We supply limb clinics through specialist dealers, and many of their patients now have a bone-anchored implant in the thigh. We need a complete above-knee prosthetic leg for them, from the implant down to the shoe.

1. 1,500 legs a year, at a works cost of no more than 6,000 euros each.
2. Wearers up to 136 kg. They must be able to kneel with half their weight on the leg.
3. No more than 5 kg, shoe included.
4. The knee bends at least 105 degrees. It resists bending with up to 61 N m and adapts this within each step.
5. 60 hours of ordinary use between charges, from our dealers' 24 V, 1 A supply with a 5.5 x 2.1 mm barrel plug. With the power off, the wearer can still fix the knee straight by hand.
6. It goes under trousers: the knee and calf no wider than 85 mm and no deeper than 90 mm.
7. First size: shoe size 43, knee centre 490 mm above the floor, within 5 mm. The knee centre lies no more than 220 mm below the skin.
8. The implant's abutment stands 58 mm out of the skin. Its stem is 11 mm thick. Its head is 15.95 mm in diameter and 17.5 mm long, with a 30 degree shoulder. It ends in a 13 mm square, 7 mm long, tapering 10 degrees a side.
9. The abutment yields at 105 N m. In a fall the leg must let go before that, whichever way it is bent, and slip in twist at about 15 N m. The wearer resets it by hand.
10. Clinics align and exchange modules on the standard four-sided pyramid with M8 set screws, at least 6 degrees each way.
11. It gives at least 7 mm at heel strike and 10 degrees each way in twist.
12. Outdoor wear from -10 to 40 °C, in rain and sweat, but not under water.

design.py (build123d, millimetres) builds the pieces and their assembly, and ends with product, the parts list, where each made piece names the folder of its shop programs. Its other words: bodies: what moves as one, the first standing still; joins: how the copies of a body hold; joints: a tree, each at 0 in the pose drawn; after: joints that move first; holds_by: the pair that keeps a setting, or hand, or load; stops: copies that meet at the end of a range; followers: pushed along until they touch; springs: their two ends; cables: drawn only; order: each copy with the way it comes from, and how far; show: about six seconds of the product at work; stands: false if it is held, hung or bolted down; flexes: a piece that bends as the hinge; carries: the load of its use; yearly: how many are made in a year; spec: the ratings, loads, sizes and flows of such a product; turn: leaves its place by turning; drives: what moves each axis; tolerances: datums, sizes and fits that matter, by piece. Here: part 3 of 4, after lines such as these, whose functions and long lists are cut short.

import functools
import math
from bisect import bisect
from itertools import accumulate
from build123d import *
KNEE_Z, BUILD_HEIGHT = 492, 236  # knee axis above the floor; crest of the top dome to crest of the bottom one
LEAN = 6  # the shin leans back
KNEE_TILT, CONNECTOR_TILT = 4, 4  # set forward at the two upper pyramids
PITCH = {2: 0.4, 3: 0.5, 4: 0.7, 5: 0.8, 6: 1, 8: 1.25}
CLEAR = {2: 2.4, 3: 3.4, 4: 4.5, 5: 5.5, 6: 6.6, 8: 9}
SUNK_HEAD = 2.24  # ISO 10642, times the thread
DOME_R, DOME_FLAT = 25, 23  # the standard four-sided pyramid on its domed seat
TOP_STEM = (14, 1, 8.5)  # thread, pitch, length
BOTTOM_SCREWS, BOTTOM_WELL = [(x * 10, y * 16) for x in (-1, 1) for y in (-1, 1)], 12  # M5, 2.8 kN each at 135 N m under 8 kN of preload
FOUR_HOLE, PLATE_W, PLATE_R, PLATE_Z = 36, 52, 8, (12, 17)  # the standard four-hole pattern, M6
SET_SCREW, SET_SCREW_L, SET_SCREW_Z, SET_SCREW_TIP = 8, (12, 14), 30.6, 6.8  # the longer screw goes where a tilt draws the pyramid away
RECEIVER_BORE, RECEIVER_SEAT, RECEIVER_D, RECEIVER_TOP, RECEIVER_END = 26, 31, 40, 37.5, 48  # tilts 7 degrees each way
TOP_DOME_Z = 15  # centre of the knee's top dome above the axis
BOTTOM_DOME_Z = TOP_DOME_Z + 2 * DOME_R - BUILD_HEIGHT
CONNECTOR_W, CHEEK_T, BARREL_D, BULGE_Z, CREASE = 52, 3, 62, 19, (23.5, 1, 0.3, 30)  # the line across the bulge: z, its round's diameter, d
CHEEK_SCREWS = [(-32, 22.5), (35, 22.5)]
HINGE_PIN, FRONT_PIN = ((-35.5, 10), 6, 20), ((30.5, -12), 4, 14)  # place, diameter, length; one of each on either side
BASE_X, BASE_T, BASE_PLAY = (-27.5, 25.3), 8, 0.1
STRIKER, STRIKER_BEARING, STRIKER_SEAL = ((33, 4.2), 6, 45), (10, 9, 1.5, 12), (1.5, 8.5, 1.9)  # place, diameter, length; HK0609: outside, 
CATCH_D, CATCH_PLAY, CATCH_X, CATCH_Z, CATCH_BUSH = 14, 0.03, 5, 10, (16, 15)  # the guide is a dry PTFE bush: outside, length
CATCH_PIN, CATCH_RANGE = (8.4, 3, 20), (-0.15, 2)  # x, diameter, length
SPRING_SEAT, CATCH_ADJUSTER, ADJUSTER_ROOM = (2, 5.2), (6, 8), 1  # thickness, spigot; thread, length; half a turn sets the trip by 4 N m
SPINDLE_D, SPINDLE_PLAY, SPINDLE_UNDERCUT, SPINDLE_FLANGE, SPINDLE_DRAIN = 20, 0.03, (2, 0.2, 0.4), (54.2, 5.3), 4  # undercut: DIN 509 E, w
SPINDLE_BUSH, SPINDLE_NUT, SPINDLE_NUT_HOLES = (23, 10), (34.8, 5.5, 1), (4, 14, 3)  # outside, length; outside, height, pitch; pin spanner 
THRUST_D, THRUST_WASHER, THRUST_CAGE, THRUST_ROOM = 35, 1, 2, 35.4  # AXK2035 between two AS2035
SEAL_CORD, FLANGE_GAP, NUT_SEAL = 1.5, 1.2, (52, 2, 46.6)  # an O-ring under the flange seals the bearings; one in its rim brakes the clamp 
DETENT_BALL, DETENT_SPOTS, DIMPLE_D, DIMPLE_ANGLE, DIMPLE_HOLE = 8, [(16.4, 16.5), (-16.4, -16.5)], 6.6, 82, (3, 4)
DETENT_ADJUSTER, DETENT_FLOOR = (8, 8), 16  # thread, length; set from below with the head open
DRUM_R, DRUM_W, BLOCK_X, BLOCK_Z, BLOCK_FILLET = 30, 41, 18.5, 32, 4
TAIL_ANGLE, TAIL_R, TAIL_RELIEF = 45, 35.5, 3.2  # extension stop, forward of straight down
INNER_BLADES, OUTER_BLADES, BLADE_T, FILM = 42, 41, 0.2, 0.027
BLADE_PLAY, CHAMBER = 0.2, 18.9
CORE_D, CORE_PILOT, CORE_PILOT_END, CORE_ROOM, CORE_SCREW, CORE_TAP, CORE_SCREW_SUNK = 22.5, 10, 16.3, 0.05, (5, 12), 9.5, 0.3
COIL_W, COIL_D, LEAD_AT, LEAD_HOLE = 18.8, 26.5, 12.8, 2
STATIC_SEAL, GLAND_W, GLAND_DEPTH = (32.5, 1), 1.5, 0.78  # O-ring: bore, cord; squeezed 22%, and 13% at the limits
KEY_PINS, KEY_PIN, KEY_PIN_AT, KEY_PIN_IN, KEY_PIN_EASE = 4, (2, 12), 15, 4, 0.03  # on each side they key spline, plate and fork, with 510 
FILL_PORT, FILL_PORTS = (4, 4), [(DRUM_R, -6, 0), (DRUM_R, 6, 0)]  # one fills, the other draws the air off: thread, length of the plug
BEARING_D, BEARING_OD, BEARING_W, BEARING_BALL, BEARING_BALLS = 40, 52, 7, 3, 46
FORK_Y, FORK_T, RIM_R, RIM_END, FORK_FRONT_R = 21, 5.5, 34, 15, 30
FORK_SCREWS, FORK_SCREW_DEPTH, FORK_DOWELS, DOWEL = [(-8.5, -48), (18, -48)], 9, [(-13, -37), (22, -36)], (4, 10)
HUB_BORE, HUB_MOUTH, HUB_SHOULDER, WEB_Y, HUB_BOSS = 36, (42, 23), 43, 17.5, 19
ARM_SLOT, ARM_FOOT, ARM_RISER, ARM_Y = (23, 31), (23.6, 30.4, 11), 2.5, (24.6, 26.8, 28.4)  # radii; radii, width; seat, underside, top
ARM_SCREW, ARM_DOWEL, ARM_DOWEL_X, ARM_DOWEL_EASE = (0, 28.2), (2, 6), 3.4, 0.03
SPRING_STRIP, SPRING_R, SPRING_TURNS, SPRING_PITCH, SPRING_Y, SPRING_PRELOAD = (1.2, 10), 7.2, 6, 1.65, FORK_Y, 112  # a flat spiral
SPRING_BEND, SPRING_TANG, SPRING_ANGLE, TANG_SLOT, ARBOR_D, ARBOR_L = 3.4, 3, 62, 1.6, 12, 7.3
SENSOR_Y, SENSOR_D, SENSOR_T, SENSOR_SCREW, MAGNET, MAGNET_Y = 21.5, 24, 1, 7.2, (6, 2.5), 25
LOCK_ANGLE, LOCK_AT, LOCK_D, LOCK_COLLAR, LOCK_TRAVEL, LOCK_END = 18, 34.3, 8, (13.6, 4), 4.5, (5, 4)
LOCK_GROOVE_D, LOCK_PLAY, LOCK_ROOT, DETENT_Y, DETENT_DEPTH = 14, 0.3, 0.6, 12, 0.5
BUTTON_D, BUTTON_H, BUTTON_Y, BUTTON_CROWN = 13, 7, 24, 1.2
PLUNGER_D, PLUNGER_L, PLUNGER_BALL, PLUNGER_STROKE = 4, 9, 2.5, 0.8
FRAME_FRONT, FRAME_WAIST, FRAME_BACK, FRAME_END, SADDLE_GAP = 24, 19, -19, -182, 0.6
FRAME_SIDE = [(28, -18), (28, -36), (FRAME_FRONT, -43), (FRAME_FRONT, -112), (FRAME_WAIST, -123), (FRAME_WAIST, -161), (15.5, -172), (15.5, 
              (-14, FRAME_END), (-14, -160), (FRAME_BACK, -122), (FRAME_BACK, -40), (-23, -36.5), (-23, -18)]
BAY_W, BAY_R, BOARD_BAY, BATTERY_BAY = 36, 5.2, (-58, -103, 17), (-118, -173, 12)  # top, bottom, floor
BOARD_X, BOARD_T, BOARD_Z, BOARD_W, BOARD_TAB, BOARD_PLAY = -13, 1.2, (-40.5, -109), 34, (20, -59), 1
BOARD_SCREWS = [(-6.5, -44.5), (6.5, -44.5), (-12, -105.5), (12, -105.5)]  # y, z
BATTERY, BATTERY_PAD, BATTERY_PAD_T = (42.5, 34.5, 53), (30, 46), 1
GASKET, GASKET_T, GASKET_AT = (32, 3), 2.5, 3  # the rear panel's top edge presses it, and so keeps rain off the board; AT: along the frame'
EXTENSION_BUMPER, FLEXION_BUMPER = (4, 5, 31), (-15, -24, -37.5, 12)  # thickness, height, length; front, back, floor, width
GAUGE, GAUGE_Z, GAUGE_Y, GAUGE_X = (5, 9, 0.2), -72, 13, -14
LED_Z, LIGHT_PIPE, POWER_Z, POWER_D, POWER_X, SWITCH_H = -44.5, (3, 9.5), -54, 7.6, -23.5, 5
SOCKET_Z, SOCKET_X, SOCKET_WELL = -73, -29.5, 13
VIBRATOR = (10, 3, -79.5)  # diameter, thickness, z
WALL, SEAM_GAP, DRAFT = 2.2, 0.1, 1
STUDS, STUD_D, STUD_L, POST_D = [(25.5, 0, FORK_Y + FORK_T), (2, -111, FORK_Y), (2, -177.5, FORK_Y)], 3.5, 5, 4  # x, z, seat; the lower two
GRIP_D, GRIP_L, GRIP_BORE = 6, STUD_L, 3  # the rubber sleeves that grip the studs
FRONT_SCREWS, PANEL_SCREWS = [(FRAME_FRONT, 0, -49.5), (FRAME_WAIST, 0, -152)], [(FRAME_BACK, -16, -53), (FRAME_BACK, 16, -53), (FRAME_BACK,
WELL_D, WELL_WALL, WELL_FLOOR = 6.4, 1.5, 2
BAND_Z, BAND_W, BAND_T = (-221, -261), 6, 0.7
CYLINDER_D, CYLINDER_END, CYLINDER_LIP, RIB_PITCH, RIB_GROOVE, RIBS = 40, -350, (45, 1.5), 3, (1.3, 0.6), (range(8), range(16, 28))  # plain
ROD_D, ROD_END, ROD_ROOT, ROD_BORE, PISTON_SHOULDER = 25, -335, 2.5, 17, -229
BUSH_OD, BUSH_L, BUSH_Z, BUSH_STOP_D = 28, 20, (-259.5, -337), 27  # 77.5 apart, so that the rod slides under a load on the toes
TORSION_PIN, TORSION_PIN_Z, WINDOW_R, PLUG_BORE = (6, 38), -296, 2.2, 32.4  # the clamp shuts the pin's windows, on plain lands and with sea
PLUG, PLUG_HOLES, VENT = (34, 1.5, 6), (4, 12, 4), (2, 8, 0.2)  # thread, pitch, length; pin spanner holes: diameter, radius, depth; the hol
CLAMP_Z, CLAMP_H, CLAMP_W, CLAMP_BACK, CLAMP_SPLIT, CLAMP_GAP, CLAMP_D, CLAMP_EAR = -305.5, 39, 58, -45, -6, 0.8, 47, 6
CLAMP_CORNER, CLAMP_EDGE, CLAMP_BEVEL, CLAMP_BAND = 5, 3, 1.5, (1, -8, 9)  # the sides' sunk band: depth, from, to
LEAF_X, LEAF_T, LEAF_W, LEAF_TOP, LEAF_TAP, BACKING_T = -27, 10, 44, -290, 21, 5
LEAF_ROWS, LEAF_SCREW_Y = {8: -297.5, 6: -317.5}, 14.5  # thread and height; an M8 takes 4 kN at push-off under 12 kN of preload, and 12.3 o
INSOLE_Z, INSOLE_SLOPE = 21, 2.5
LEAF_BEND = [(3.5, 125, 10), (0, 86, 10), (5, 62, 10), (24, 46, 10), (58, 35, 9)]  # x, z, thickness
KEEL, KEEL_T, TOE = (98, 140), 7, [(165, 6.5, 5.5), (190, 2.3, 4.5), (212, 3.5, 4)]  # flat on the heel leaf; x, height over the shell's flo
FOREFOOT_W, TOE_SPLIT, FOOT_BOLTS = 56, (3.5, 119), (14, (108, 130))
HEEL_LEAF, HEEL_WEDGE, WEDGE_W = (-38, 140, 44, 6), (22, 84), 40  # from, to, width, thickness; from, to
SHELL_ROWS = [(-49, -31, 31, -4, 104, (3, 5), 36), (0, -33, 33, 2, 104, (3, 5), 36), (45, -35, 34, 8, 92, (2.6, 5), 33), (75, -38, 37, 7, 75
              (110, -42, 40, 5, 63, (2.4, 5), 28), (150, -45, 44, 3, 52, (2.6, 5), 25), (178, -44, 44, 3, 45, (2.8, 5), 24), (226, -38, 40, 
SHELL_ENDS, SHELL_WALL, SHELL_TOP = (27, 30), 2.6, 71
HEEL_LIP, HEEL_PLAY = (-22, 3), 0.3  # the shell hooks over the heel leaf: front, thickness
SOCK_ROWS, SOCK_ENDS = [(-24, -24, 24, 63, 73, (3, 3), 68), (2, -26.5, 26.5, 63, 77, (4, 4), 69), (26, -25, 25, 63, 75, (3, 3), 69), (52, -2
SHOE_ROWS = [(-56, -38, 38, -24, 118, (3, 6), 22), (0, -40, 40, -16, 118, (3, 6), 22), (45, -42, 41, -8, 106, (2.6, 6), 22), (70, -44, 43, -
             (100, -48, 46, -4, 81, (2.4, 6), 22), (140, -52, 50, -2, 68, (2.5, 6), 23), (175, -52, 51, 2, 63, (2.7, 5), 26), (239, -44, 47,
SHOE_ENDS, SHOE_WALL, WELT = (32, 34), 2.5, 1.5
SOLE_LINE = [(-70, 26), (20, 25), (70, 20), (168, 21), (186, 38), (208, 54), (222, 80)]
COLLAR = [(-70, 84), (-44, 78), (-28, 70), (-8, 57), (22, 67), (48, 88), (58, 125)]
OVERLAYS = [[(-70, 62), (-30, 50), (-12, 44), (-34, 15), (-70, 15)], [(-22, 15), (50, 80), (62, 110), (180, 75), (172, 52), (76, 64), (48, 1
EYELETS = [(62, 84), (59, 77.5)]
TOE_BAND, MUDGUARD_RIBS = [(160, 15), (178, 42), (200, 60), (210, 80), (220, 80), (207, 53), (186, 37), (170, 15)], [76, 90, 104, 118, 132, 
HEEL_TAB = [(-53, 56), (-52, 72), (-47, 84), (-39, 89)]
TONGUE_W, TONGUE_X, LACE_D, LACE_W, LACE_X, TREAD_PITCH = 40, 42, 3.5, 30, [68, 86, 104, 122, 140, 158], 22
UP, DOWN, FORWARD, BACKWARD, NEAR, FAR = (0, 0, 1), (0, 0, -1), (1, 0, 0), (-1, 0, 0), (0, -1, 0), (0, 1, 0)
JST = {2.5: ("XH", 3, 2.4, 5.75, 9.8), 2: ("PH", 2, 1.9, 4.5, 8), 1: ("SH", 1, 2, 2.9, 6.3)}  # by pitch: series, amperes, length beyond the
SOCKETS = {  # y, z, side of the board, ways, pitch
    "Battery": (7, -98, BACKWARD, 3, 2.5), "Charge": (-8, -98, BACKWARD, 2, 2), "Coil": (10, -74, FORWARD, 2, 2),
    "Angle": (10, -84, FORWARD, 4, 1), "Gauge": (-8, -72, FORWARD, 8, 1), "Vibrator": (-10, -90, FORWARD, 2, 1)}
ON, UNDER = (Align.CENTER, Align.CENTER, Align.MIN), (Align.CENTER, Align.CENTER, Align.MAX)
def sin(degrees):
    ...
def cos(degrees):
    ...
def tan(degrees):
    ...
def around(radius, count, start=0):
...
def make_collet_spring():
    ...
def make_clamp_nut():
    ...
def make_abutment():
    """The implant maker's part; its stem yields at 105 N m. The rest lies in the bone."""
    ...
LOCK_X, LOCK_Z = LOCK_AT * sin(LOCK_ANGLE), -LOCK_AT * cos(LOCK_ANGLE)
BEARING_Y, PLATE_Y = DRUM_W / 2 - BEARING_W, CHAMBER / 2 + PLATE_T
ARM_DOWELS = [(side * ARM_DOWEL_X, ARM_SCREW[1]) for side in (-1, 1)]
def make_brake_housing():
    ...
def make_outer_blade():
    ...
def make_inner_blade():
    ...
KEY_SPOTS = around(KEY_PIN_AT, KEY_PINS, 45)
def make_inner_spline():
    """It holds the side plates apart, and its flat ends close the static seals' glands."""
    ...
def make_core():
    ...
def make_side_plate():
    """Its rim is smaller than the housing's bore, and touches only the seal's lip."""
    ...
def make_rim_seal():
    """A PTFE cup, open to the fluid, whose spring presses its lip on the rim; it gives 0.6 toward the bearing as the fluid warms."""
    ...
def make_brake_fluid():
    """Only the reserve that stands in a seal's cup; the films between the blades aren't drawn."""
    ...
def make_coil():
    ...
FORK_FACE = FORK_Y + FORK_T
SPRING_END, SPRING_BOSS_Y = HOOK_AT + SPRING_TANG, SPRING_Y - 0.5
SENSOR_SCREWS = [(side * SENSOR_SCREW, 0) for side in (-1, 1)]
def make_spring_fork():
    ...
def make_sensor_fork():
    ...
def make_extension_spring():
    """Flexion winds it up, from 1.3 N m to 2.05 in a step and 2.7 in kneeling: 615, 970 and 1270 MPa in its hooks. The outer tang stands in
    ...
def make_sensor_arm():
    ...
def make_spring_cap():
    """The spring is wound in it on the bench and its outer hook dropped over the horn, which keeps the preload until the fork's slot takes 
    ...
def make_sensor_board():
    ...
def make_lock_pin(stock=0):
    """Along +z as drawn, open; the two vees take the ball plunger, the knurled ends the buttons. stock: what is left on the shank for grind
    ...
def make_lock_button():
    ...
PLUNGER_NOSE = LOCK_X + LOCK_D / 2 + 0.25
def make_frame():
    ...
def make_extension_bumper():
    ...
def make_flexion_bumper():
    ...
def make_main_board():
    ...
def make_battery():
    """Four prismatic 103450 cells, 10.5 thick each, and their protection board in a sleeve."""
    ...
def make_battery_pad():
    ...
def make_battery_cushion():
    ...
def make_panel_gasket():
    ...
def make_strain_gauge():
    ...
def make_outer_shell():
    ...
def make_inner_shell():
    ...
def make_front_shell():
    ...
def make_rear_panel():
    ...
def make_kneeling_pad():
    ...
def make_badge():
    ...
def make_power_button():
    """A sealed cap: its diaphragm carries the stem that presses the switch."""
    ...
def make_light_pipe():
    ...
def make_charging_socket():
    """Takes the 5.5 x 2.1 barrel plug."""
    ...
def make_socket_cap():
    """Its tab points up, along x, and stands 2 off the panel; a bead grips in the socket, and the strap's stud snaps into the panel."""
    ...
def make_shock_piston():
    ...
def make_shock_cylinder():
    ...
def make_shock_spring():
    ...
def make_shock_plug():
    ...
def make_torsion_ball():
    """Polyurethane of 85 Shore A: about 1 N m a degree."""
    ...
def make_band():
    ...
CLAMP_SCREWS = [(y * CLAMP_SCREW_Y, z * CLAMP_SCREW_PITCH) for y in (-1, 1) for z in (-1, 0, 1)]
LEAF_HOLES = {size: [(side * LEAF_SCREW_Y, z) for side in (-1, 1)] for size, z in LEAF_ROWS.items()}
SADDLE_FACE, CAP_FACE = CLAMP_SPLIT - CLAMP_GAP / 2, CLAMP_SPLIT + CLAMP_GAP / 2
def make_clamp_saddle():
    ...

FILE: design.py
def make_clamp_cap():
    """A half ring with two ears that the screws draw against the saddle."""
    with BuildPart() as part:
        with BuildSketch():
            Circle(CLAMP_D / 2)
            with Locations((CAP_FACE + CLAMP_EAR, 0)):
                Rectangle(CLAMP_D, CLAMP_W, align=(Align.MAX, Align.CENTER))
            fillet(vertices().filter_by(lambda v: v.X > 0 and 10 < abs(v.Y) < CLAMP_D / 2 + 0.1), 4.2)
        extrude(amount=CLAMP_H / 2, both=True)
        chamfer([edge for face in faces().filter_by(Plane.XY) for edge in face.edges()], CLAMP_BEVEL)
        split(bisect_by=Plane.YZ.offset(CAP_FACE))
        Cylinder(CYLINDER_D / 2, CLAMP_H, mode=Mode.SUBTRACT)
        drill([(CLAMP_D / 2, y, z) for y, z in CLAMP_SCREWS], FORWARD, 7.5, CLAMP_D / 2 - CAP_FACE - CLAMP_EAR)
        drill([(CAP_FACE, y, z) for y, z in CLAMP_SCREWS], BACKWARD, CLEAR[4], CLAMP_EAR)
    return part.part


BACKING_Z = sum(LEAF_ROWS.values()) / 2


def make_backing_plate():
    with BuildPart() as part:
        with BuildSketch():
            RectangleRounded(LEAF_W, 2 * (LEAF_TOP - BACKING_Z), 4)
            for size, spots in LEAF_HOLES.items():
                with Locations(*[(y, z - BACKING_Z) for y, z in spots]):
                    Circle(CLEAR[size] / 2, mode=Mode.SUBTRACT)
        extrude(amount=BACKING_T)
    return part.part


# ================================================================ where the links stand
SHIN = Pos(0, 0, KNEE_Z) * Rot(0, -LEAN, 0)
TOP_DOME = SHIN * Pos(0, 0, TOP_DOME_Z)
BOTTOM_DOME = SHIN * Pos(0, 0, BOTTOM_DOME_Z) * Rot(180, 0, 0)
LOWER_RECEIVER = TOP_DOME * Rot(0, KNEE_TILT, 0)
UPPER_RECEIVER = LOWER_RECEIVER * Pos(0, 0, 2 * RECEIVER_END) * Rot(180, 0, 0)
CONNECTOR_DOME = UPPER_RECEIVER * Rot(0, -CONNECTOR_TILT, 0)
CONNECTOR = CONNECTOR_DOME * Pos(0, 0, PLATE_Z[0]) * Rot(180, 0, 0)
INSOLE = Pos(0, 0, INSOLE_Z) * Rot(0, INSOLE_SLOPE, 0)
SHELL_FLOOR = INSOLE * Pos(0, 0, SHELL_WALL)
OUTER, INNER = Rot(90, 0, 0), Rot(-90, 0, 0) * Rot(0, 0, 180)  # a piece's z along the knee axis, its y upward


def at(frame, x=0, y=0, z=0):
    return (frame * Pos(x, y, z)).position


def way(frame, direction):
    return at(frame, *direction) - at(frame)


# ================================================================ foot
def flat(point):
    return Vector(point.X, point.Z)

@functools.cache
def leaf_faces():
    """The main leaf's two long edges in (x, z), front and top first, each as a list of edges from the clamp to the toe."""
    shank = [flat(at(SHIN, LEAF_X - LEAF_T / 2, 0, z)) for z in (LEAF_TOP, CLAMP_Z - CLAMP_H / 2 - 3)]
    keel = [flat(at(SHELL_FLOOR, x, 0, HEEL_LEAF[3] + KEEL_T / 2)) for x in KEEL]
    line = [*[(p, LEAF_T) for p in shank], *[(Vector(x, z), t) for x, z, t in LEAF_BEND], *[(p, KEEL_T) for p in keel], *[(flat(at(SHELL_FLOOR, x, 0, z)), t) for x, z, t in TOE]]
    first = 2 + len(LEAF_BEND)
    ways = [(line[min(k + 1, len(line) - 1)][0] - p).normalized() + (p - line[max(k - 1, 0)][0]).normalized() if 0 < k < len(line) - 1 else p - line[k - 1][0] for k, (p, _) in enumerate(line)]
    ways[:2], ways[first:first + 2] = [shank[1] - shank[0]] * 2, [keel[1] - keel[0]] * 2
    sides = []
    for side in (1, -1):
        points = [p + w.normalized().rotate(Axis.Z, 90) * (side * t / 2) for (p, t), w in zip(line, ways)]
        sides.append([Edge.make_line(*points[:2]), Edge.make_spline(points[1:first + 1], [ways[1], ways[first]]),
                      Edge.make_line(*points[first:first + 2]), Edge.make_spline(points[first + 1:], [ways[first], ways[-1]])])
    return sides


LEAF_PULL = Plane((60, 0, 100), x_dir=(1, 0, -1), z_dir=(1, 0, 1))


def leaf_plan():
    """The leaf's outline along the pull of its dies: it widens toward the toes."""
    with BuildPart() as part:
        for height in (-110, 110):
            less = (height - 25) * tan(1.1)
            half, wide = LEAF_W / 2 - less, FOREFOOT_W / 2 - less - 0.7
            with BuildSketch(LEAF_PULL.offset(height)):
                Polygon((-130, -half), (40, -half), (100, -wide), (145, -wide), (175, 14 - wide), (175, wide - 14), (145, wide), (100, wide), (40, half), (-130, half), align=None)
        loft(ruled=True)
        for height in (-10, 70):  # the split between the toes
            with BuildSketch(LEAF_PULL.offset(height)):
                SlotCenterPoint((TOE_SPLIT[1] + 40, 0), (TOE_SPLIT[1], 0), TOE_SPLIT[0] + 2 * height * tan(1.1))
        loft(ruled=True, mode=Mode.SUBTRACT)
    return part.part


@functools.cache
def leaf_blank():
    front, back = leaf_faces()
    with BuildPart() as part:
        with BuildSketch(Plane.XZ):
            with BuildLine():
                add(front + back)
                Line(front[0] @ 0, back[0] @ 0)
                Line(front[-1] @ 1, back[-1] @ 1)
            make_face()
        extrude(amount=FOREFOOT_W, both=True)
        add(leaf_plan(), mode=Mode.INTERSECT)
    return part.part


FOOT_BOLT_SPOTS = [(x, side * FOOT_BOLTS[0]) for x in FOOT_BOLTS[1] for side in (-1, 1)]


def make_main_leaf():
    """Carbon laminate: 325 MPa in the bend at push-off, a third of what it bears."""
    with BuildPart() as part:
        add(leaf_blank())
        for size, spots in LEAF_HOLES.items():
            drill([at(SHIN, LEAF_X + 1, y, z) for y, z in spots], way(SHIN, FORWARD), CLEAR[size], LEAF_T + 2)
        drill([at(SHELL_FLOOR, x, y, 0) for x, y in FOOT_BOLT_SPOTS], way(SHELL_FLOOR, DOWN), CLEAR[6], 20)
    return part.part


def heel_outline(grown=0):
    back, front, width, _ = HEEL_LEAF
    with BuildSketch() as sketch:
        with Locations((back - grown, 0)):
            Rectangle(front - back + grown, width + 2 * grown, align=(Align.MIN, Align.CENTER))
        fillet(vertices().group_by(Axis.X)[0], width / 2 - 1 + grown)
        fillet(vertices().group_by(Axis.X)[-1], 3)
    return sketch.sketch


def make_heel_leaf():
    t = HEEL_LEAF[3]
    with BuildPart() as part:
        with BuildSketch():
            add(heel_outline())
        extrude(amount=t)
        drill([(x, y, 0) for x, y in FOOT_BOLT_SPOTS], DOWN, CLEAR[6], t, sink=6 * SUNK_HEAD)
    return part.part


def heel_wedge_section():
    """(x, height over the heel leaf) round the wedge, which follows the main leaf's underside."""
    underside = [(SHELL_FLOOR.inverse() * Pos(p.X, 0, p.Y)).position for p in leaf_faces()[1][1].positions([k / 60 for k in range(61)])]
    top = [(p.X, p.Z - HEEL_LEAF[3]) for p in underside if HEEL_WEDGE[0] < p.X < HEEL_WEDGE[1] and p.Z - HEEL_LEAF[3] > 1.5]
    return [(top[0][0], 0), *top, (top[-1][0], 0)]


def make_heel_wedge():
    return across(heel_wedge_section(), WEDGE_W)


def make_foot_sock():
    """The sock is drawn over the leaves, against sand and squeaks, and stuck to the main one with double-sided tape; only its bunched cuff in the shell's mouth is modelled."""
    with BuildPart() as part:
        add(body(SOCK_ROWS, 0, SOCK_ENDS, count=16))
        add(leaf_blank(), mode=Mode.SUBTRACT)
    return part.part


def above(frame, height=0):
    return frame * Pos(80, 0, height) * Box(500, 200, 200, align=ON, mode=Mode.PRIVATE)


@functools.cache
def foot_shell_forms():
    (front, lip), pocket = HEEL_LIP, HEEL_LEAF[3] + HEEL_PLAY
    with BuildPart() as heel:
        with Locations((front, 0, 0)):
            Box(40, 80, 2 * (pocket + lip), align=(Align.MAX, Align.CENTER, Align.CENTER))
        with BuildSketch():
            add(heel_outline(HEEL_PLAY))
        extrude(amount=pocket, both=True, mode=Mode.SUBTRACT)
    return body(SHELL_ROWS, 0, SHELL_ENDS) & above(INSOLE), (body(SHELL_ROWS, SHELL_WALL, SHELL_ENDS) & above(SHELL_FLOOR)) - SHELL_FLOOR * heel.part


def make_foot_shell():
    skin, room = foot_shell_forms()
    with BuildPart() as part:
        add(skin)
        add(room, mode=Mode.SUBTRACT)
        add(above(Location(), SHELL_TOP), mode=Mode.SUBTRACT)
    return part.part


@functools.cache
def last(wall=0):
    return body(SHOE_ROWS, wall, SHOE_ENDS)


def under_line(line, width=200):
    return across([*line, (260, line[-1][1]), (260, 0), (line[0][0], 0)], width)


def make_shoe_sole():
    with BuildPart() as part:
        add(last(-WELT))
        add(under_line(SOLE_LINE), mode=Mode.INTERSECT)
        add(last(SHOE_WALL) & above(INSOLE), mode=Mode.SUBTRACT)
        with Locations(*[(k * TREAD_PITCH - 30, 0, 0) for k in range(11)]):
            Box(5, 200, 7, mode=Mode.SUBTRACT)
    return part.part


def instep(x):
    """The height of the shoe's top line."""
    a, b = next((a, b) for a, b in zip(SHOE_ROWS, SHOE_ROWS[1:]) if x <= b[0])
    return a[4] + (b[4] - a[4]) * (x - a[0]) / (b[0] - a[0])


def cord(*points):
    path = Edge.make_spline([Vector(p) for p in points])
    return Solid.sweep(Face(Wire.make_circle(LACE_D / 2, Plane(path @ 0, z_dir=path % 0))), path)


def make_shoe_upper():
    with BuildPart() as part:
        add(last())
        for overlay in OVERLAYS:
            add(last(-0.9) & across(overlay, 200))
        with BuildSketch(Plane.XZ):  # the toe's band, the mudguard's ribs and the top eyelets
            Polygon(*TOE_BAND[::-1], align=None)
            for x in MUDGUARD_RIBS:
                Polygon((x, 15), (x + 3, 15), (x + 11, 31), (x + 8, 31), align=None)
            with Locations(*EYELETS):
                Circle(3)
                Circle(1.6, mode=Mode.SUBTRACT)
        add(last(0.2 - WELT) & extrude(amount=60, both=True, mode=Mode.PRIVATE))
        half = LACE_W / 2
        for x in LACE_X:
            z = instep(x)
            add(cord((x - 3, -half - 3, z - 6.5), (x - 2, -half + 3, z + 0.8), (x, 0, z + 2.2), (x + 2, half - 3, z - 0.4), (x + 3, half + 3, z - 8)))
        x, z = LACE_X[0] - 8, instep(LACE_X[0] - 8)
        for y in (-7, 7):  # the bow
            add(cord((x + 2, y, z - 2), (x + 14, y * 1.3, z + 8), (x + 36, y * 2.4, z + 1), (x + 52, y * 3, z - 13), (x + 42, y * 3.2, z - 24)))
            add(cord((x - 1, y * 1.6, z - 4), (x - 2, y * 1.8, z + 9), (x - 14, y * 2, z + 16), (x - 30, y * 2.2, z + 11)))
        add(last(SHOE_WALL), mode=Mode.SUBTRACT)
        add(under_line(SOLE_LINE), mode=Mode.SUBTRACT)
        split(bisect_by=Plane.XY.offset(1))
        with BuildPart(mode=Mode.SUBTRACT):
            with BuildSketch(Plane.XZ):
                with BuildLine():
                    Spline(*COLLAR)
                    Polyline(COLLAR[-1], (COLLAR[0][0], COLLAR[-1][1]), COLLAR[0])
                make_face()
            extrude(amount=60, both=True)
            with Locations((TONGUE_X, 0, 0)):
                Box(40, TONGUE_W, 250, align=(Align.MIN, Align.CENTER, Align.CENTER), mode=Mode.SUBTRACT)
        with BuildSketch(Plane.XZ):  # the pull tab at the heel
            with BuildLine():
                Spline(*HEEL_TAB)
                offset(amount=1.5)
            make_face()
        extrude(amount=7, both=True)
    return part.part


# ================================================================ bought parts
HEADS = {"ISO4762": {4: (7, 4)}, "ISO7380": {3: (5.7, 1.65), 6: (10.5, 3.3), 8: (14, 4.4)}, "ISO7045": {2: (4, 1.6)}}
KEYS = {2: 1.3, 3: 2, 4: 3, 5: 3, 6: 4, 8: 5}


@functools.cache
def screw(standard, size, length):
    r, tip = size / 2, min(0.12 * size, 0.6)
    if standard == "ISO10642":
        head = [(r, r - r * SUNK_HEAD), (r * SUNK_HEAD, 0), (0, 0)]
    elif standard == "ISO4026":
        head = [(r, 0), (0, 0)]
    else:
        d, high = HEADS[standard][size]
        crown = [(d / 2, 0.9 * high), (0.45 * d, high)] if standard == "ISO4762" else [(d / 2, 0.2 * high), (0.4 * d, 0.65 * high), (0.24 * d, high)]
        head = [(r, 0), (d / 2, 0), *crown, (0, high)]
    with BuildPart() as part:
        add(turned((0, -length), (r - tip, -length), (r, tip - length), *head))
        with BuildSketch(Plane.XY.offset(head[-1][1])):
            RegularPolygon((r if standard == "ISO4026" else KEYS[size]) / 2, 6, major_radius=False)
        extrude(amount=-0.45 * size, mode=Mode.SUBTRACT)
    return part.part


@functools.cache
def nut(size, flats, high, collar=0):
    with BuildPart() as part:
        with BuildSketch():
            RegularPolygon(flats / 2, 6, major_radius=False)
        extrude(amount=high)
        Cylinder(0.46 * flats, high + collar, align=ON)
        Cylinder(size / 2, high + collar, align=ON, mode=Mode.SUBTRACT)
    return part.part


@functools.cache
def pin(d, length):
    return turned((0, 0), (0.4 * d, 0), (d / 2, 0.1 * d), (d / 2, length - 0.1 * d), (0.4 * d, length), (0, length))


def steel_ball(d):
    with BuildPart() as part:
        Sphere(d / 2)
    return part.part


def needle_cup():
    (outside, width, needle, _), bore = STRIKER_BEARING, STRIKER[1]
    wall = (outside - bore) / 2 - needle
    with BuildPart() as part:
        Cylinder(outside / 2, width)
        fillet(edges().filter_by(GeomType.CIRCLE), 0.8 * wall)
        Cylinder(outside / 2 - wall, width - 2 * wall, mode=Mode.SUBTRACT)
        Cylinder(bore / 2 + 0.2 * needle, width, mode=Mode.SUBTRACT)
    return part.part


def needles():
    (_, width, needle, count), bore = STRIKER_BEARING, STRIKER[1]
    middle = (bore + needle) / 2
    with BuildPart() as part:
        Cylinder(middle + 0.25 * needle, width - 1.2)
        Cylinder(middle - 0.2 * needle, width, mode=Mode.SUBTRACT)
        with PolarLocations(middle, count):
            Cylinder(needle / 2 - 0.01, width - 2.2)
    return part.part


def o_ring(bore, cord):
    with BuildPart() as part:
        Torus((bore + cord) / 2, cord / 2)
    return part.part


def bearing_ring(bore, outer):
    with BuildPart() as part:
        with BuildSketch(Plane.XZ):
            with Locations((bore / 2, 0)):
                Rectangle((outer - bore) / 2, BEARING_W, align=Align.MIN)
            chamfer(vertices(), 0.3)
            with Locations((BEARING_PITCH / 2, BEARING_W / 2)):
                Circle(BEARING_BALL * 0.52, mode=Mode.SUBTRACT)
        revolve(axis=Axis.Z)
    return part.part


BEARING_PITCH = (BEARING_D + BEARING_OD) / 2


def bearing_balls():
    with BuildPart() as part:
        with BuildSketch(Plane.XZ):  # a full row has no cage; this web only makes one piece of it
            with Locations((BEARING_PITCH / 2, BEARING_W / 2)):
                Rectangle(BEARING_BALL * 0.35, BEARING_BALL * 0.35)
        revolve(axis=Axis.Z)
        with Locations(*[(x, y, BEARING_W / 2) for x, y in around(BEARING_PITCH / 2, BEARING_BALLS)]):
            Sphere(BEARING_BALL / 2)
    return part.part


def make_plunger_body():
    r, ball, edge = PLUNGER_D / 2, PLUNGER_BALL / 2, 0.08 * PLUNGER_D
    lip = 0.12 * ball  # rolled in, keeps the ball
    mouth, floor = math.sqrt(ball**2 - (ball - PLUNGER_STROKE - lip) ** 2) + 0.02, -lip - 0.6 * PLUNGER_L
    with BuildPart() as part:
        add(turned((0, -PLUNGER_L), (r - edge, -PLUNGER_L), (r, edge - PLUNGER_L), (r, -edge), (r - edge, 0), (mouth, 0), (mouth, -lip), (ball + 0.05, -lip), (ball + 0.05, floor), (0, floor)))
        with Locations((0, 0, -PLUNGER_L)):
            Box(PLUNGER_D, 0.6, 0.7, align=ON, mode=Mode.SUBTRACT)
    return part.part


def make_plunger_ball():
    with BuildPart() as part:
        with Locations((0, 0, PLUNGER_STROKE - PLUNGER_BALL / 2)):
            Sphere(PLUNGER_BALL / 2)
    return part.part


@functools.cache
def connector(ways, pitch):
    """A keyed upright wire-to-board socket with its plug in."""
    length, width, high = connector_size(ways, pitch)
    with BuildPart() as part:
        Box(length, width, high - 1.5, align=ON)
        Box(length - 1.5, width - 1, high, align=ON)
    return part.part


def connector_size(ways, pitch):
    _, _, ends, width, high = JST[pitch]
    return ways * pitch + ends, width, high


def set_screws(receiver, tilt):
    """Where the tips of four set screws bear on a pyramid against which the receiver is tilted."""
    back, places = Rot(0, -tilt, 0), []
    for spot, axis in zip(SET_SCREW_SPOTS, SET_SCREW_WAYS):
        face, normal = at(back, *spot), way(back, axis)
        tip = ((face - spot).dot(normal) + SET_SCREW_TIP / 2 * axis.cross(normal).length) / axis.dot(normal)
        places.append(receiver * Plane(spot + axis * tip, z_dir=axis).location)
    return places


def facing(frame, places, out):
    return [frame * Plane(place, z_dir=out).location for place in places]


# ================================================================ the leg
OUTSIDE, INSIDE = SHIN * OUTER, SHIN * INNER
CLAMP = SHIN * Pos(0, 0, CLAMP_Z)
BOARD = SHIN * Plane((BOARD_X, 0, 0), x_dir=NEAR, z_dir=BACKWARD).location
SENSOR = INSIDE * Pos(0, 0, SENSOR_Y)
BLADES = INNER_BLADES + OUTER_BLADES
BLADE_PLACES = [OUTSIDE * Pos(0, 0, (BLADES * (BLADE_T + FILM) - FILM) / 2 - BLADE_T - k * (BLADE_T + FILM)) for k in range(BLADES)]
BATTERY_Z = (BATTERY_BAY[0] + BATTERY_BAY[1]) / 2
DETENT_X = LOCK_X + LOCK_D / 2 - 0.02 - DETENT_DEPTH + PLUNGER_BALL / 2 / cos(30)
DETENT_PRESSED = DETENT_X - PLUNGER_BALL / 2 + PLUNGER_STROKE - PLUNGER_NOSE
SPRING_PLACE = OUTSIDE * Pos(0, 0, SPRING_Y) * Rot(0, 0, SPRING_ANGLE)
SLOPE_TOP, SLOPE_FOOT = (Vector(x, 0, z) for x, z in FRAME_SIDE[-2:-4:-1])
SLOPE_DOWN = (SLOPE_FOOT - SLOPE_TOP).normalized()
GASKET_PLACE = SHIN * Plane(SLOPE_TOP + SLOPE_DOWN * GASKET_AT, x_dir=FAR, z_dir=Vector(FAR).cross(SLOPE_DOWN)).location
CATCH = CONNECTOR * Pos(CATCH_X, 0, CATCH_Z) * Rot(0, 90, 0)


def on_striker(y):
    return [place for out in (NEAR, FAR) for place in facing(CONNECTOR, on_side(STRIKER[:1], out[1] * y), out)]


def socket(name):
    y, z, side, ways, pitch = SOCKETS[name]
    return SHIN * Plane((BOARD_X - BOARD_T * (side == BACKWARD), y, z), x_dir=NEAR, z_dir=side).location * connector(ways, pitch)


def plug(name, way):
    """Where a lead enters its plug, and a point of the straight run before it."""
    y, z, side, ways, pitch = SOCKETS[name]
    top = BOARD_X - BOARD_T * (side == BACKWARD) + side[0] * connector_size(ways, pitch)[2]
    return [(top + side[0] * run, y + (way - (ways - 1) / 2) * pitch, z) for run in (1.2, 0)]


if __name__ == "__main__":
    side_plate, inner_blade, outer_blade = make_side_plate(), make_inner_blade(), make_outer_blade()
    inner_ring, outer_ring = bearing_ring(BEARING_D, BEARING_PITCH - 0.6 * BEARING_BALL), bearing_ring(BEARING_PITCH + 0.6 * BEARING_BALL, BEARING_OD)
    balls, rim_seal, static_seal, button, gauge, band, bush = bearing_balls(), make_rim_seal(), o_ring(*STATIC_SEAL), make_lock_button(), make_strain_gauge(), make_band(), disc(BUSH_OD, BUSH_L, ROD_D)
    fluid, detent_spring, detent_ball = make_brake_fluid(), make_detent_spring(), steel_ball(DETENT_BALL)
    washer, cage, cup, needle_row = disc(THRUST_D, THRUST_WASHER, SPINDLE_D + 0.1), disc(THRUST_D - 0.2, THRUST_CAGE, SPINDLE_D + 0.1), needle_cup(), needles()
    striker_seal, thrust_stacks = o_ring(STRIKER[1], STRIKER_SEAL[0]), (WEB_TOP, WEB_UNDER - THRUST_H)
    sides = (OUTSIDE, INSIDE)
    set_screw, long_set_screw = (Pos(0, 0, length) * screw("ISO4026", SET_SCREW, length) for length in SET_SCREW_L)
    lower, upper, grip = set_screws(LOWER_RECEIVER, KNEE_TILT), set_screws(UPPER_RECEIVER, CONNECTOR_TILT), disc(GRIP_D - 0.05, GRIP_L, GRIP_BORE)
    assembly = Compound(children=[
        Location() * make_shoe_sole(),  # Shoe sole-1
        Location() * make_shoe_upper(),  # Shoe upper-1
        Location() * make_foot_shell(),  # Foot shell-1
        SHELL_FLOOR * make_heel_leaf(),  # Heel leaf-1
        SHELL_FLOOR * Pos(0, 0, HEEL_LEAF[3]) * make_heel_wedge(),  # Heel wedge-1
        Location() * make_main_leaf(),  # Main leaf-1
        Location() * make_foot_sock(),  # Foot sock-1
        *[p * screw("ISO10642", 6, 22) for p in facing(SHELL_FLOOR, [(x, y, 0) for x, y in FOOT_BOLT_SPOTS], DOWN)],  # Foot bolt
        *[SHELL_FLOOR * Pos(x, y, HEEL_LEAF[3] + KEEL_T) * nut(6, 10, 5.2, 1.8) for x, y in FOOT_BOLT_SPOTS],  # Foot nut
        CLAMP * make_clamp_saddle(),  # Clamp saddle-1
        CLAMP * make_clamp_cap(),  # Clamp cap-1
        *[p * screw("ISO4762", 4, 16) for p in facing(CLAMP, [(CAP_FACE + CLAMP_EAR, y, z) for y, z in CLAMP_SCREWS], FORWARD)],  # Clamp screw
        SHIN * Plane((LEAF_X - LEAF_T, 0, BACKING_Z), x_dir=NEAR, z_dir=BACKWARD).location * make_backing_plate(),  # Backing plate-1
        *[p * screw("ISO7380", 8, 25) for p in facing(SHIN, [(LEAF_X - LEAF_T - BACKING_T, y, z) for y, z in LEAF_HOLES[8]], BACKWARD)],  # Upper leaf screw
        *[p * screw("ISO7380", 6, 25) for p in facing(SHIN, [(LEAF_X - LEAF_T - BACKING_T, y, z) for y, z in LEAF_HOLES[6]], BACKWARD)],  # Lower leaf screw
        SHIN * make_shock_cylinder(),  # Shock cylinder-1
        *[SHIN * Pos(0, 0, z) * bush for z in BUSH_Z],  # Bush
        SHIN * Pos(0, 0, CYLINDER_END) * make_shock_plug(),  # Shock plug-1
        SHIN * Pos(0, 0, CYLINDER_END + PLUG[2]) * disc(*VENT[1:]),  # Vent membrane-1
        SHIN * Pos(0, 0, CYLINDER_END + PLUG[2]) * make_shock_spring(),  # Shock spring-1
        SHIN * make_torsion_ball(),  # Torsion ball-1
        *[SHIN * Pos(0, 0, z) * band for z in BAND_Z],  # Band
        BOTTOM_DOME * make_shock_piston(),  # Shock piston-1
        SHIN * Pos(-TORSION_PIN[1] / 2, 0, TORSION_PIN_Z) * Rot(0, 90, 0) * pin(*TORSION_PIN),  # Torsion pin-1
        *[p * set_screw for p in set_screws(BOTTOM_DOME, 0) + lower[1:] + upper[1:]],  # Set screw
        *[p * long_set_screw for p in (lower[0], upper[0])],  # Long set screw
        BOTTOM_DOME * make_bottom_pyramid(),  # Bottom pyramid-1
        *[BOTTOM_DOME * Pos(x, y, BOTTOM_FACE) * screw("ISO10642", 5, 12) for x, y in BOTTOM_SCREWS],  # Flange screw
        SHIN * make_frame(),  # Frame-1
        SHIN * Rot(0, -TAIL_ANGLE, 0) * Pos(-EXTENSION_BUMPER[0] / 2, 0, -DRUM_R - SADDLE_GAP - EXTENSION_BUMPER[1] / 2) * Rot(90, 0, 0) * make_extension_bumper(),  # Extension bumper-1
        SHIN * make_flexion_bumper(),  # Flexion bumper-1
        SHIN * make_spring_fork(),  # Spring fork-1
        SHIN * make_sensor_fork(),  # Sensor fork-1
        *[p * screw("ISO10642", 5, 12) for out in (NEAR, FAR) for p in facing(SHIN, on_side(FORK_SCREWS, out[1] * FORK_FACE), out)],  # Fork screw
        *[p * pin(*DOWEL) for out in (NEAR, FAR) for p in facing(SHIN, on_side(FORK_DOWELS, out[1] * (FORK_Y - DOWEL[1] / 2)), out)],  # Fork dowel
        OUTSIDE * make_core(),  # Core-1
        OUTSIDE * make_coil(),  # Coil-1
        SHIN * Pos(0, CHAMBER / 2, -LEAD_AT) * INNER * disc(LEAD_HOLE - 0.05, WEB_Y - CHAMBER / 2, LEAD_HOLE - 0.4),  # Lead sleeve-1
        OUTSIDE * make_inner_spline(),  # Inner spline-1
        *[side * Pos(0, 0, CHAMBER / 2) * side_plate for side in sides],  # Side plate
        *[side * Pos(0, 0, (CHAMBER + GLAND_DEPTH) / 2) * static_seal for side in sides],  # Static seal
        *[side * Pos(0, 0, CHAMBER / 2) * rim_seal for side in sides],  # Rim seal
        *[side * Pos(0, 0, CHAMBER / 2) * fluid for side in sides],  # Brake fluid
        *[p * inner_blade for p in BLADE_PLACES[::2]],  # Inner blade
        *[p * outer_blade for p in BLADE_PLACES[1::2]],  # Outer blade
        *[side * Pos(0, 0, BEARING_Y) * inner_ring for side in sides],  # Bearing inner ring
        *[side * Pos(0, 0, BEARING_Y) * balls for side in sides],  # Bearing balls
        *[side * Pos(0, 0, BEARING_Y) * outer_ring for side in sides],  # Bearing outer ring
        *[side * Pos(x, y, CHAMBER / 2 - KEY_PIN_IN) * pin(*KEY_PIN) for side in sides for x, y in KEY_SPOTS],  # Key pin
        *[side * Pos(0, 0, y - CORE_SCREW_SUNK) * screw("ISO10642", *CORE_SCREW) for side, y in zip(sides, (SPRING_BOSS_Y, SENSOR_Y))],  # Core screw
        SHIN * make_brake_housing(),  # Brake housing-1
        *[p * Pos(0, 0, -0.2) * screw("ISO4026", *FILL_PORT) for p in facing(SHIN, FILL_PORTS, FORWARD)],  # Fill plug
        TOP_DOME * make_top_pyramid(),  # Top pyramid-1
        SPRING_PLACE * make_extension_spring(),  # Extension spring-1
        OUTSIDE * make_spring_cap(),  # Spring cap-1
        INSIDE * make_sensor_arm(),  # Sensor arm-1
        INSIDE * Pos(0, 0, MAGNET_Y) * disc(*MAGNET),  # Magnet-1
        *[side * Pos(*ARM_SCREW, ARM_Y[0]) * screw("ISO7045", 2, 8) for side in sides],  # Arm screw
        *[side * Pos(x, y, (DRUM_W - ARM_DOWEL[1]) / 2) * pin(*ARM_DOWEL) for side in sides for x, y in ARM_DOWELS],  # Arm dowel
        SENSOR * make_sensor_board(),  # Angle sensor board-1
        BOARD * make_main_board(),  # Main board-1
        socket("Battery"),  # Battery connector-1
        socket("Charge"),  # Charge connector-1
        socket("Coil"),  # Coil connector-1
        socket("Angle"),  # Angle connector-1
        socket("Gauge"),  # Gauge connector-1
        socket("Vibrator"),  # Vibrator connector-1
        *[p * screw("ISO7045", 2, 5) for p in [SENSOR * Pos(x, y, SENSOR_T) for x, y in SENSOR_SCREWS] + [BOARD * Pos(x, y, BOARD_T) for x, y in BOARD_SCREWS]],  # Board screw
        SHIN * Pos(LOCK_X, 0, LOCK_Z) * Rot(-90, 0, 0) * make_lock_pin(),  # Lock pin-1
        *[p * button for p in facing(SHIN, [(LOCK_X, -BUTTON_Y, LOCK_Z)], NEAR) + facing(SHIN, [(LOCK_X, BUTTON_Y + LOCK_TRAVEL, LOCK_Z)], FAR)],  # Lock button
        facing(SHIN, [(PLUNGER_NOSE, DETENT_Y, LOCK_Z)], BACKWARD)[0] * make_plunger_body(),  # Ball plunger-1
        facing(SHIN, [(PLUNGER_NOSE + DETENT_PRESSED, DETENT_Y, LOCK_Z)], BACKWARD)[0] * make_plunger_ball(),  # Plunger ball-1
        SHIN * Plane((BATTERY_BAY[2], 0, BATTERY_Z), x_dir=NEAR, z_dir=BACKWARD).location * make_battery_pad(),  # Battery pad-1
        SHIN * Pos(BATTERY_BAY[2] - BATTERY_PAD_T, 0, BATTERY_Z) * make_battery(),  # Battery-1
        SHIN * Plane((BATTERY_BAY[2] - BATTERY_PAD_T - BATTERY[0], 0, BATTERY_Z), x_dir=NEAR, z_dir=BACKWARD).location * make_battery_cushion(),  # Battery cushion-1
        *[SHIN * Plane(p, x_dir=x, z_dir=out).location * gauge for s in (-1, 1) for p, x, out in (((FRAME_FRONT, s * GAUGE_Y, GAUGE_Z), FAR, FORWARD), ((GAUGE_X, s * FORK_Y, GAUGE_Z), FORWARD, (0, s, 0)))],  # Strain gauge
        facing(SHIN, [(BOARD_BAY[2], 0, VIBRATOR[2])], BACKWARD)[0] * disc(*VIBRATOR[:2]),  # Vibration motor-1
        *[p * grip for out in (NEAR, FAR) for p in facing(SHIN, [(x, out[1] * (seat - GRIP_L), z) for x, z, seat in STUDS], out)],  # Stud grip
        GASKET_PLACE * make_panel_gasket(),  # Panel gasket-1
        SHIN * make_outer_shell(),  # Outer shell-1

        SHIN * make_inner_shell(),  # Inner shell-1
        SHIN * make_front_shell(),  # Front shell-1
        SHIN * make_rear_panel(),  # Rear panel-1
        *[p * Pos(0, 0, WELL_FLOOR) * screw("ISO7380", 3, 8) for p in facing(SHIN, FRONT_SCREWS, FORWARD) + facing(SHIN, PANEL_SCREWS, BACKWARD)],  # Cover screw
        SHIN * make_kneeling_pad(),  # Kneeling pad-1
        SHIN * make_badge(),  # Badge-1
        facing(SHIN, [(POWER_X, 0, POWER_Z)], BACKWARD)[0] * make_power_button(),  # Power button-1
        facing(SHIN, [(BOARD_X - BOARD_T - 1.3, 0, LED_Z)], BACKWARD)[0] * make_light_pipe(),  # Light pipe-1
        facing(SHIN, [(SOCKET_X, 0, SOCKET_Z)], BACKWARD)[0] * make_charging_socket(),  # Charging socket-1
        facing(SHIN, [(SOCKET_X + WALL, 0, SOCKET_Z)], FORWARD)[0] * nut(8, 13, 4),  # Socket nut-1
        SHIN * Plane((SOCKET_X, 0, SOCKET_Z), x_dir=UP, z_dir=BACKWARD).location * make_socket_cap(),  # Socket cap-1
        LOWER_RECEIVER * make_lower_receiver(),  # Lower receiver-1
        UPPER_RECEIVER * make_upper_receiver(),  # Upper receiver-1
        *[p * screw("ISO4762", 4, 16) for p in facing(UPPER_RECEIVER, on_side(SLEEVE_SCREWS, SLEEVE_SEAT), FAR)],  # Sleeve screw
        CONNECTOR_DOME * make_four_hole_pyramid(),  # Four-hole pyramid-1
        *[CONNECTOR_DOME * Pos(x, y, PLATE_Z[1]) * screw("ISO10642", 6, 12) for x, y in FOUR_HOLES],  # Plate screw
        CONNECTOR * make_connector_base(),  # Connector base-1
        facing(CONNECTOR, [(CATCH_SEAT - SPRING_SEAT[0] - CATCH_ADJUSTER[1], 0, CATCH_Z)], BACKWARD)[0] * screw("ISO4026", *CATCH_ADJUSTER),  # Catch adjuster-1
        CATCH * Pos(0, 0, CATCH_SEAT - SPRING_SEAT[0] - CATCH_X) * make_spring_seat(),  # Spring seat-1
        CATCH * Pos(0, 0, CATCH_SEAT - CATCH_X) * make_catch_spring(),  # Catch spring-1
        CATCH * Pos(0, 0, CATCH_SEAT - CATCH_X) * make_inner_catch_spring(),  # Inner catch spring-1
        CATCH * Pos(0, 0, BASE_X[1] - CATCH_BUSH[1] - CATCH_X) * disc(*CATCH_BUSH, CATCH_D),  # Catch bush-1
        CATCH * make_catch(),  # Catch-1
        CONNECTOR * Pos(CATCH_PIN[0], CATCH_PIN[2] / 2, CATCH_Z) * OUTER * pin(*CATCH_PIN[1:]),  # Catch pin-1
        CONNECTOR * make_connector_head(),  # Connector head-1
        CONNECTOR * make_outer_cheek(),  # Outer cheek-1
        CONNECTOR * make_inner_cheek(),  # Inner cheek-1
        *[p * screw("ISO10642", 3, 8) for out in (NEAR, FAR) for p in facing(CONNECTOR, on_side(CHEEK_SCREWS, out[1] * CONNECTOR_W / 2), out)],  # Cheek screw
        *[p * pin(*HINGE_PIN[1:]) for out in (NEAR, FAR) for p in facing(CONNECTOR, on_side(HINGE_PIN[:1], out[1] * (CONNECTOR_W / 2 - 1 - HINGE_PIN[2])), out)],  # Hinge pin
        facing(CONNECTOR, on_side(STRIKER[:1], STRIKER[2] / 2), NEAR)[0] * pin(*STRIKER[1:]),  # Striker pin-1
        *[p * cup for p in on_striker(STRIKER_SEAT_Y + STRIKER_BEARING[1] / 2)],  # Needle cup
        *[p * needle_row for p in on_striker(STRIKER_SEAT_Y + STRIKER_BEARING[1] / 2)],  # Needles
        *[p * striker_seal for p in on_striker(STRIKER_SEAT_Y - STRIKER_SEAL[2] / 2)],  # Striker seal
        *[p * pin(*FRONT_PIN[1:]) for out in (NEAR, FAR) for p in facing(CONNECTOR, on_side(FRONT_PIN[:1], out[1] * (CONNECTOR_W / 2 - FRONT_PIN[2])), out)],  # Front pin
        CONNECTOR * Pos(0, 0, WEB_UNDER + 0.1) * disc(*SPINDLE_BUSH, SPINDLE_D),  # Spindle bush-1
        *[CONNECTOR * Pos(0, 0, z + rise) * washer for z in thrust_stacks for rise in (0, THRUST_H - THRUST_WASHER)],  # Thrust washer
        *[CONNECTOR * Pos(0, 0, z + THRUST_WASHER) * cage for z in thrust_stacks],  # Thrust cage
        CONNECTOR * Pos(0, 0, HEAD_TOP + FLANGE_GAP / 2) * o_ring(THRUST_D, SEAL_CORD),  # Flange seal-1
        *[p * screw("ISO4026", *DETENT_ADJUSTER) for p in facing(CONNECTOR, [(x, y, DETENT_SEAT - DETENT_ADJUSTER[1]) for x, y in DETENT_SPOTS], DOWN)],  # Detent adjuster
        *[CONNECTOR * Pos(x, y, DETENT_SEAT) * detent_spring for x, y in DETENT_SPOTS],  # Detent spring
        *[CONNECTOR * Pos(x, y, DETENT_Z) * detent_ball for x, y in DETENT_SPOTS],  # Detent ball
        CONNECTOR * make_spindle(),  # Spindle-1
        CONNECTOR * Pos(0, 0, SPINDLE_END) * make_spindle_nut(),  # Spindle nut-1
        CONNECTOR * Pos(0, 0, NUT_SEAL[2] + NUT_SEAL[1] / 2) * o_ring(NUT_SEAL[0], SEAL_CORD),  # Nut seal-1
        CONNECTOR * Pos(0, 0, COLLET_SEAT) * make_collet_spring(),  # Collet spring-1
        CONNECTOR * make_collet(),  # Collet-1
        CONNECTOR * make_clamp_nut(),  # Clamp nut-1
        CONNECTOR * make_abutment(),  # Abutment-1
    ])


def made(name, material, finish, **more):
    return {name: {"folder": name.lower().replace(" ", "_").replace("-", "_"), "material": material, "finish": finish, **more}}


def bought(name, what, **more):
    return {name: {"bought": what, **more}}


def copies(name, first, last=None):
    return [f"{name}-{k}" for k in (range(first, last + 1) if last else range(1, first + 1))]


def thread(male, d, pitch, start, end):
    return {"male": male, "d": d, "pitch": pitch, "from": start, "to": end}


def put(names, source=None, travel=60, frame=SHIN, **more):
    names = [names] if isinstance(names, str) else names
    return {"put": names, **({"from": way(frame, source), "travel": travel} if source else {}), **more}


def radial(receiver, names):
    return [put(name, axis, 17, receiver) for name, axis in zip(names, SET_SCREW_WAYS)]


def each(name, count, source, travel, frame=SHIN, first=1):
    return put(copies(name, first, first + count - 1), source, travel, frame)


def lead(d, colour, *points):
    """A cable through points of the shin."""
    points = [at(SHIN, *p) for p in points]
    ways = [((p - a).normalized() if p != a else Vector()) + ((b - p).normalized() if p != b else Vector()) for a, p, b in zip(points[:1] + points, points, points[1:] + points[-1:])]
    return {"d": d, "finish": f"{colour} plastic", "through": [["shin", p, w.normalized()] for p, w in zip(points, ways)]}


def down_the_fork(x):
    return [(x, FORK_FACE - 1.5, z) for z in (-23, -40, -57)]


def coil_lead(k, colour):
    x = 0.8 * k - 0.4
    return lead(0.7, colour, (x, COIL_W / 2, 0.1 - LEAD_AT), (x, WEB_Y - 1, -LEAD_AT), (x, WEB_Y + 0.5, -LEAD_AT - 0.2), (x - 0.3, 20.5, -14.2), (x - 0.7, 23.6, -17.5), *down_the_fork(x - 0.9),
                (x + 1, 23, -66 - k), (3, 17, -71.5 - k), (0.5, 9.5 + 2 * k, -74), *plug("Coil", k))


def gauge_leads(side):
    front, rear = (3, 0) if side < 0 else (4, 7)
    return [lead(0.8, "yellow", (FRAME_FRONT + 0.5, side * (GAUGE_Y - 2), GAUGE_Z + 3), (FRAME_FRONT + 1.2, side * 6.5, -69), (FRAME_FRONT - 2, side * 2.5, -69), (12, side - 3, -70), *plug("Gauge", front)),
            lead(0.8, "yellow", (GAUGE_X + 2, side * (FORK_Y + 0.5), GAUGE_Z + 2), (-8.5, side * (FORK_Y + 1.2), -69), (-3, side * (FORK_Y - 2), -68), (0, -8 + side * 5, -70), *plug("Gauge", rear))]


ALU, ALU_6061, TITANIUM, IRON = "aluminium 7075-T6", "aluminium 6061-T6", "titanium grade 2", "cold-heading steel C10C"  # C10C comes annealed, and is magnetically soft
HARD_STEEL = "stainless steel 420"
BLACK, BRIGHT, COVER = "#1d1c1f anodised", "aluminium", "#3b3e44 plastic"
BEARING = "sealed full-complement thin section bearing 40 x 52 x 7, radial, 5.5 kN"
NEEDLE_BEARING, THRUST_BEARING = "drawn cup needle bearing HK0609, 6 x 10 x 9", "needle thrust bearing AXK2035 with two washers AS2035, 20 x 35 x 4, 59 kN"
PLUNGER, SHOE = "ball plunger M4 x 9, slot, steel, 4 to 9 N", "leather walking shoe, size 43, laced"
STRONG = {"material": "alloy steel, class 10.9", "finish": "zinc steel"}
CONNECTORS, GRIPS = [f"{name} connector-1" for name in SOCKETS], copies("Stud grip", 2 * len(STUDS))
BALLS = ["front ball", "rear ball"]
TOWARD_PIN = (sin(LOCK_ANGLE), 0, -cos(LOCK_ANGLE))

product = {
    "name": "Above-knee prosthetic leg with magnetorheological knee",
    "yearly": 1500,
    "pieces": {
        **bought("Shoe sole", SHOE, material="rubber", finish="#35373b rubber", grams=280),
        **bought("Shoe upper", SHOE, material="leather", finish="#54402f leather", grams=150),
        **made("Foot shell", "rubber", "#d68e5c plastic", inside="black plastic"),
        # The leaves come from a laminator of prosthetic feet, by size and weight class; no metal springs so far at this section
        **bought("Heel leaf", "carbon-epoxy heel spring for a prosthetic foot, size 27, to 136 kg", material="carbon fibre laminate", finish="#44464b plastic", grams=70),
        **made("Heel wedge", "rubber NR", "black rubber"),
        **bought("Main leaf", "carbon-epoxy J spring for a prosthetic foot, size 27, to 136 kg", material="carbon fibre laminate", finish="#44464b plastic", grams=205),
        **bought("Foot sock", "knitted polyethylene sock for a prosthetic foot, size 27", material="fabric", finish="black fabric", grams=8),
        **bought("Foot bolt", "ISO10642 M6x22", finish="stainless steel"), **bought("Foot nut", "ISO7040 M6"),
        **made("Clamp saddle", ALU_6061, BLACK), **made("Clamp cap", ALU_6061, BLACK), **made("Backing plate", ALU, BLACK),
        **bought("Clamp screw", "ISO4762 M4x16", finish="stainless steel"),
        **bought("Upper leaf screw", "ISO7380 M8x25", **STRONG), **bought("Lower leaf screw", "ISO7380 M6x25", **STRONG),
        **made("Shock cylinder", ALU, "#33292b anodised", threads=[thread(False, *PLUG[:2], (0, 0, CYLINDER_END), (0, 0, CYLINDER_END + PLUG[2] + PLUG[1]))]),
        **bought("Bush", "wrapped composite bush 25 x 28 x 20", material="mild steel strip with sintered bronze and PTFE lining", finish="tin-plated steel", grams=19),
        **made("Shock plug", ALU_6061, BLACK, threads=[thread(True, *PLUG[:2], (0, 0, 0), (0, 0, PLUG[2]))]),
        **bought("Vent membrane", "self-adhesive vent 8 mm, oleophobic acrylic copolymer membrane, IP67", material="acrylic", finish="white plastic", grams=0.01),
        **made("Shock spring", "spring steel", "blackened steel"),
        **made("Torsion ball", "TPU", "#34383e rubber"),
        **bought("Band", "stepless ear clamp 42 x 6", material="stainless steel", finish="stainless steel", grams=5),
        **made("Shock piston", ALU, BLACK),
        **bought("Torsion pin", "ISO2338 6x38", finish="stainless steel"),
        **bought("Set screw", "ISO4026 M8x12", finish="stainless steel"), **bought("Long set screw", "ISO4026 M8x14", finish="stainless steel"),
        **made("Bottom pyramid", HARD_STEEL, "nickel"), **bought("Flange screw", "ISO10642 M5x12", **STRONG),
        **made("Frame", ALU, BRIGHT),
        **made("Extension bumper", "TPU", "black rubber"), **made("Flexion bumper", "TPU", "black rubber"),
        **made("Spring fork", ALU, BRIGHT), **made("Sensor fork", ALU, BRIGHT),
        **bought("Fork screw", "ISO10642 M5x12"), **bought("Fork dowel", "ISO2338 4x10"),
        **made("Core", IRON, "steel"), **made("Side plate", IRON, "steel"),
        **bought("Coil", "potted brake coil, 320 turns, 5.5 ohm, 2 A, with a 130 C thermal fuse in its winding", material="copper", finish="copper", grams=19),  # wound to order, of 0.315 wire; walking takes 0.3 to 0.8 A
        **bought("Lead sleeve", "silicone insulating sleeve, 1.6 mm bore, cut to length", material="silicone", finish="white rubber", grams=0.01),
        **made("Inner spline", TITANIUM, "stainless steel"),
        **bought("Static seal", "ORING 32.5x1", material="rubber FKM"), **bought("Fill plug", "ISO4026 M4x4", finish="blackened steel"),
        **bought("Rim seal", "spring-energised PTFE rotary seal 46.6 x 49.6 x 3.4, light spring", material="PTFE", finish="#3a3632 plastic", grams=1, flexible=True),  # the two drag 0.25 N m
        **bought("Brake fluid", "magnetorheological fluid, 40% carbonyl iron in perfluoropolyether", material="magnetorheological fluid", finish="dark grey plastic", grams=1),  # and 2 ml in the films
        **made("Inner blade", "steel DC01", "steel"), **made("Outer blade", "steel DC01", "steel"),  # precision strip; each pack is gauged to 16.6 +-0.05
        **bought("Bearing inner ring", BEARING, material="bearing steel", finish="ground steel", grams=13.3),
        **bought("Bearing balls", BEARING, material="bearing steel", finish="ground steel", grams=5.1),
        **bought("Bearing outer ring", BEARING, material="bearing steel", finish="ground steel", grams=15.1),
        **bought("Key pin", "hardened dowel pin 2 m6 x 12, steel, ISO 8734", material="hardened steel", finish="ground steel", grams=0.29),
        **bought("Core screw", "ISO10642 M5x12", material="stainless steel A4-80", finish="stainless steel"),  # austenitic, so that it brings no flux to the angle sensor
        **made("Brake housing", ALU, "#2b2622 anodised", threads=[thread(False, *TOP_STEM[:2], (0, 0, TOP_DOME_Z + DOME_FLAT), (0, 0, TOP_DOME_Z + DOME_FLAT - TOP_STEM[2] - 1.5))]),
        **made("Top pyramid", HARD_STEEL, "nickel", threads=[thread(True, *TOP_STEM[:2], (0, 0, DOME_FLAT - TOP_STEM[2]), (0, 0, DOME_FLAT - 2 * TOP_STEM[1]))]),
        **made("Extension spring", "spring steel", "steel"), **made("Spring cap", ALU, BRIGHT), **made("Sensor arm", ALU_6061, BRIGHT),
        **bought("Magnet", "MAGNET 6x2.5"),  # magnetised across its diameter
        **bought("Arm screw", "ISO7045 M2x8"), **bought("Arm dowel", "ISO2338 2x6"), **bought("Board screw", "ISO7045 M2x5"),
        **made("Angle sensor board", "FR4", "green"), **made("Main board", "FR4", "green"),
        **{f"{name} connector": {"bought": f"JST {JST[pitch][0]} {ways}-way upright socket with its plug, {JST[pitch][1]} A", "material": "PA6", "finish": "white plastic", "grams": round(0.06 * ways * pitch, 2)}
           for name, (_, _, _, ways, pitch) in SOCKETS.items()},
        **made("Lock pin", "stainless steel 420", "stainless steel"), **made("Lock button", "acetal (POM)", "#202226 plastic"),
        **bought("Ball plunger", PLUNGER, material="mild steel", finish="blackened steel", grams=0.67, threads=[thread(True, PLUNGER_D, PITCH[PLUNGER_D], (0, 0, -PLUNGER_L), (0, 0, 0))]),
        **bought("Plunger ball", PLUNGER, material="hardened steel", finish="hardened steel", grams=0.064),
        **made("Battery pad", "foam", "grey foam"), **made("Battery cushion", "foam", "grey foam"), **made("Panel gasket", "foam", "black foam"),  # all self-adhesive
        **bought("Battery", "lithium-ion battery pack 14.8 V 1.88 Ah with protection, balancer and thermistor", material="aluminium", finish="blue plastic", grams=170),
        **bought("Strain gauge", "encapsulated 90 degree tee rosette strain gauge for aluminium, half bridge of 2 x 1000 ohm", material="polyimide", finish="amber plastic", grams=0.1),
        **bought("Vibration motor", "coin vibration motor 10 x 3, 3 V 0.2 W", material="steel", finish="steel", grams=1),
        **made("Outer shell", "ASA", COVER), **made("Inner shell", "ASA", COVER), **made("Front shell", "ASA", COVER), **made("Rear panel", "ASA", "#2f3034 plastic"),
        **bought("Stud grip", "silicone tube 3 x 6, cut to length", material="silicone", finish="black rubber", grams=0.12),
        **bought("Cover screw", "ISO7380 M3x8", finish="blackened steel"),
        **made("Kneeling pad", "TPU", "#303236 rubber"), **made("Badge", "ASA", "#303236 plastic"),  # self-adhesive; they peel off the front shell's screws
        **made("Power button", "TPU", "#55585e rubber"), **made("Light pipe", "acrylic", "#35e05a plastic"),
        **bought("Charging socket", "JACK 5.5x2.1"), **bought("Socket nut", "ISO4035 M8x1"), **made("Socket cap", "silicone", "#303236 rubber"),
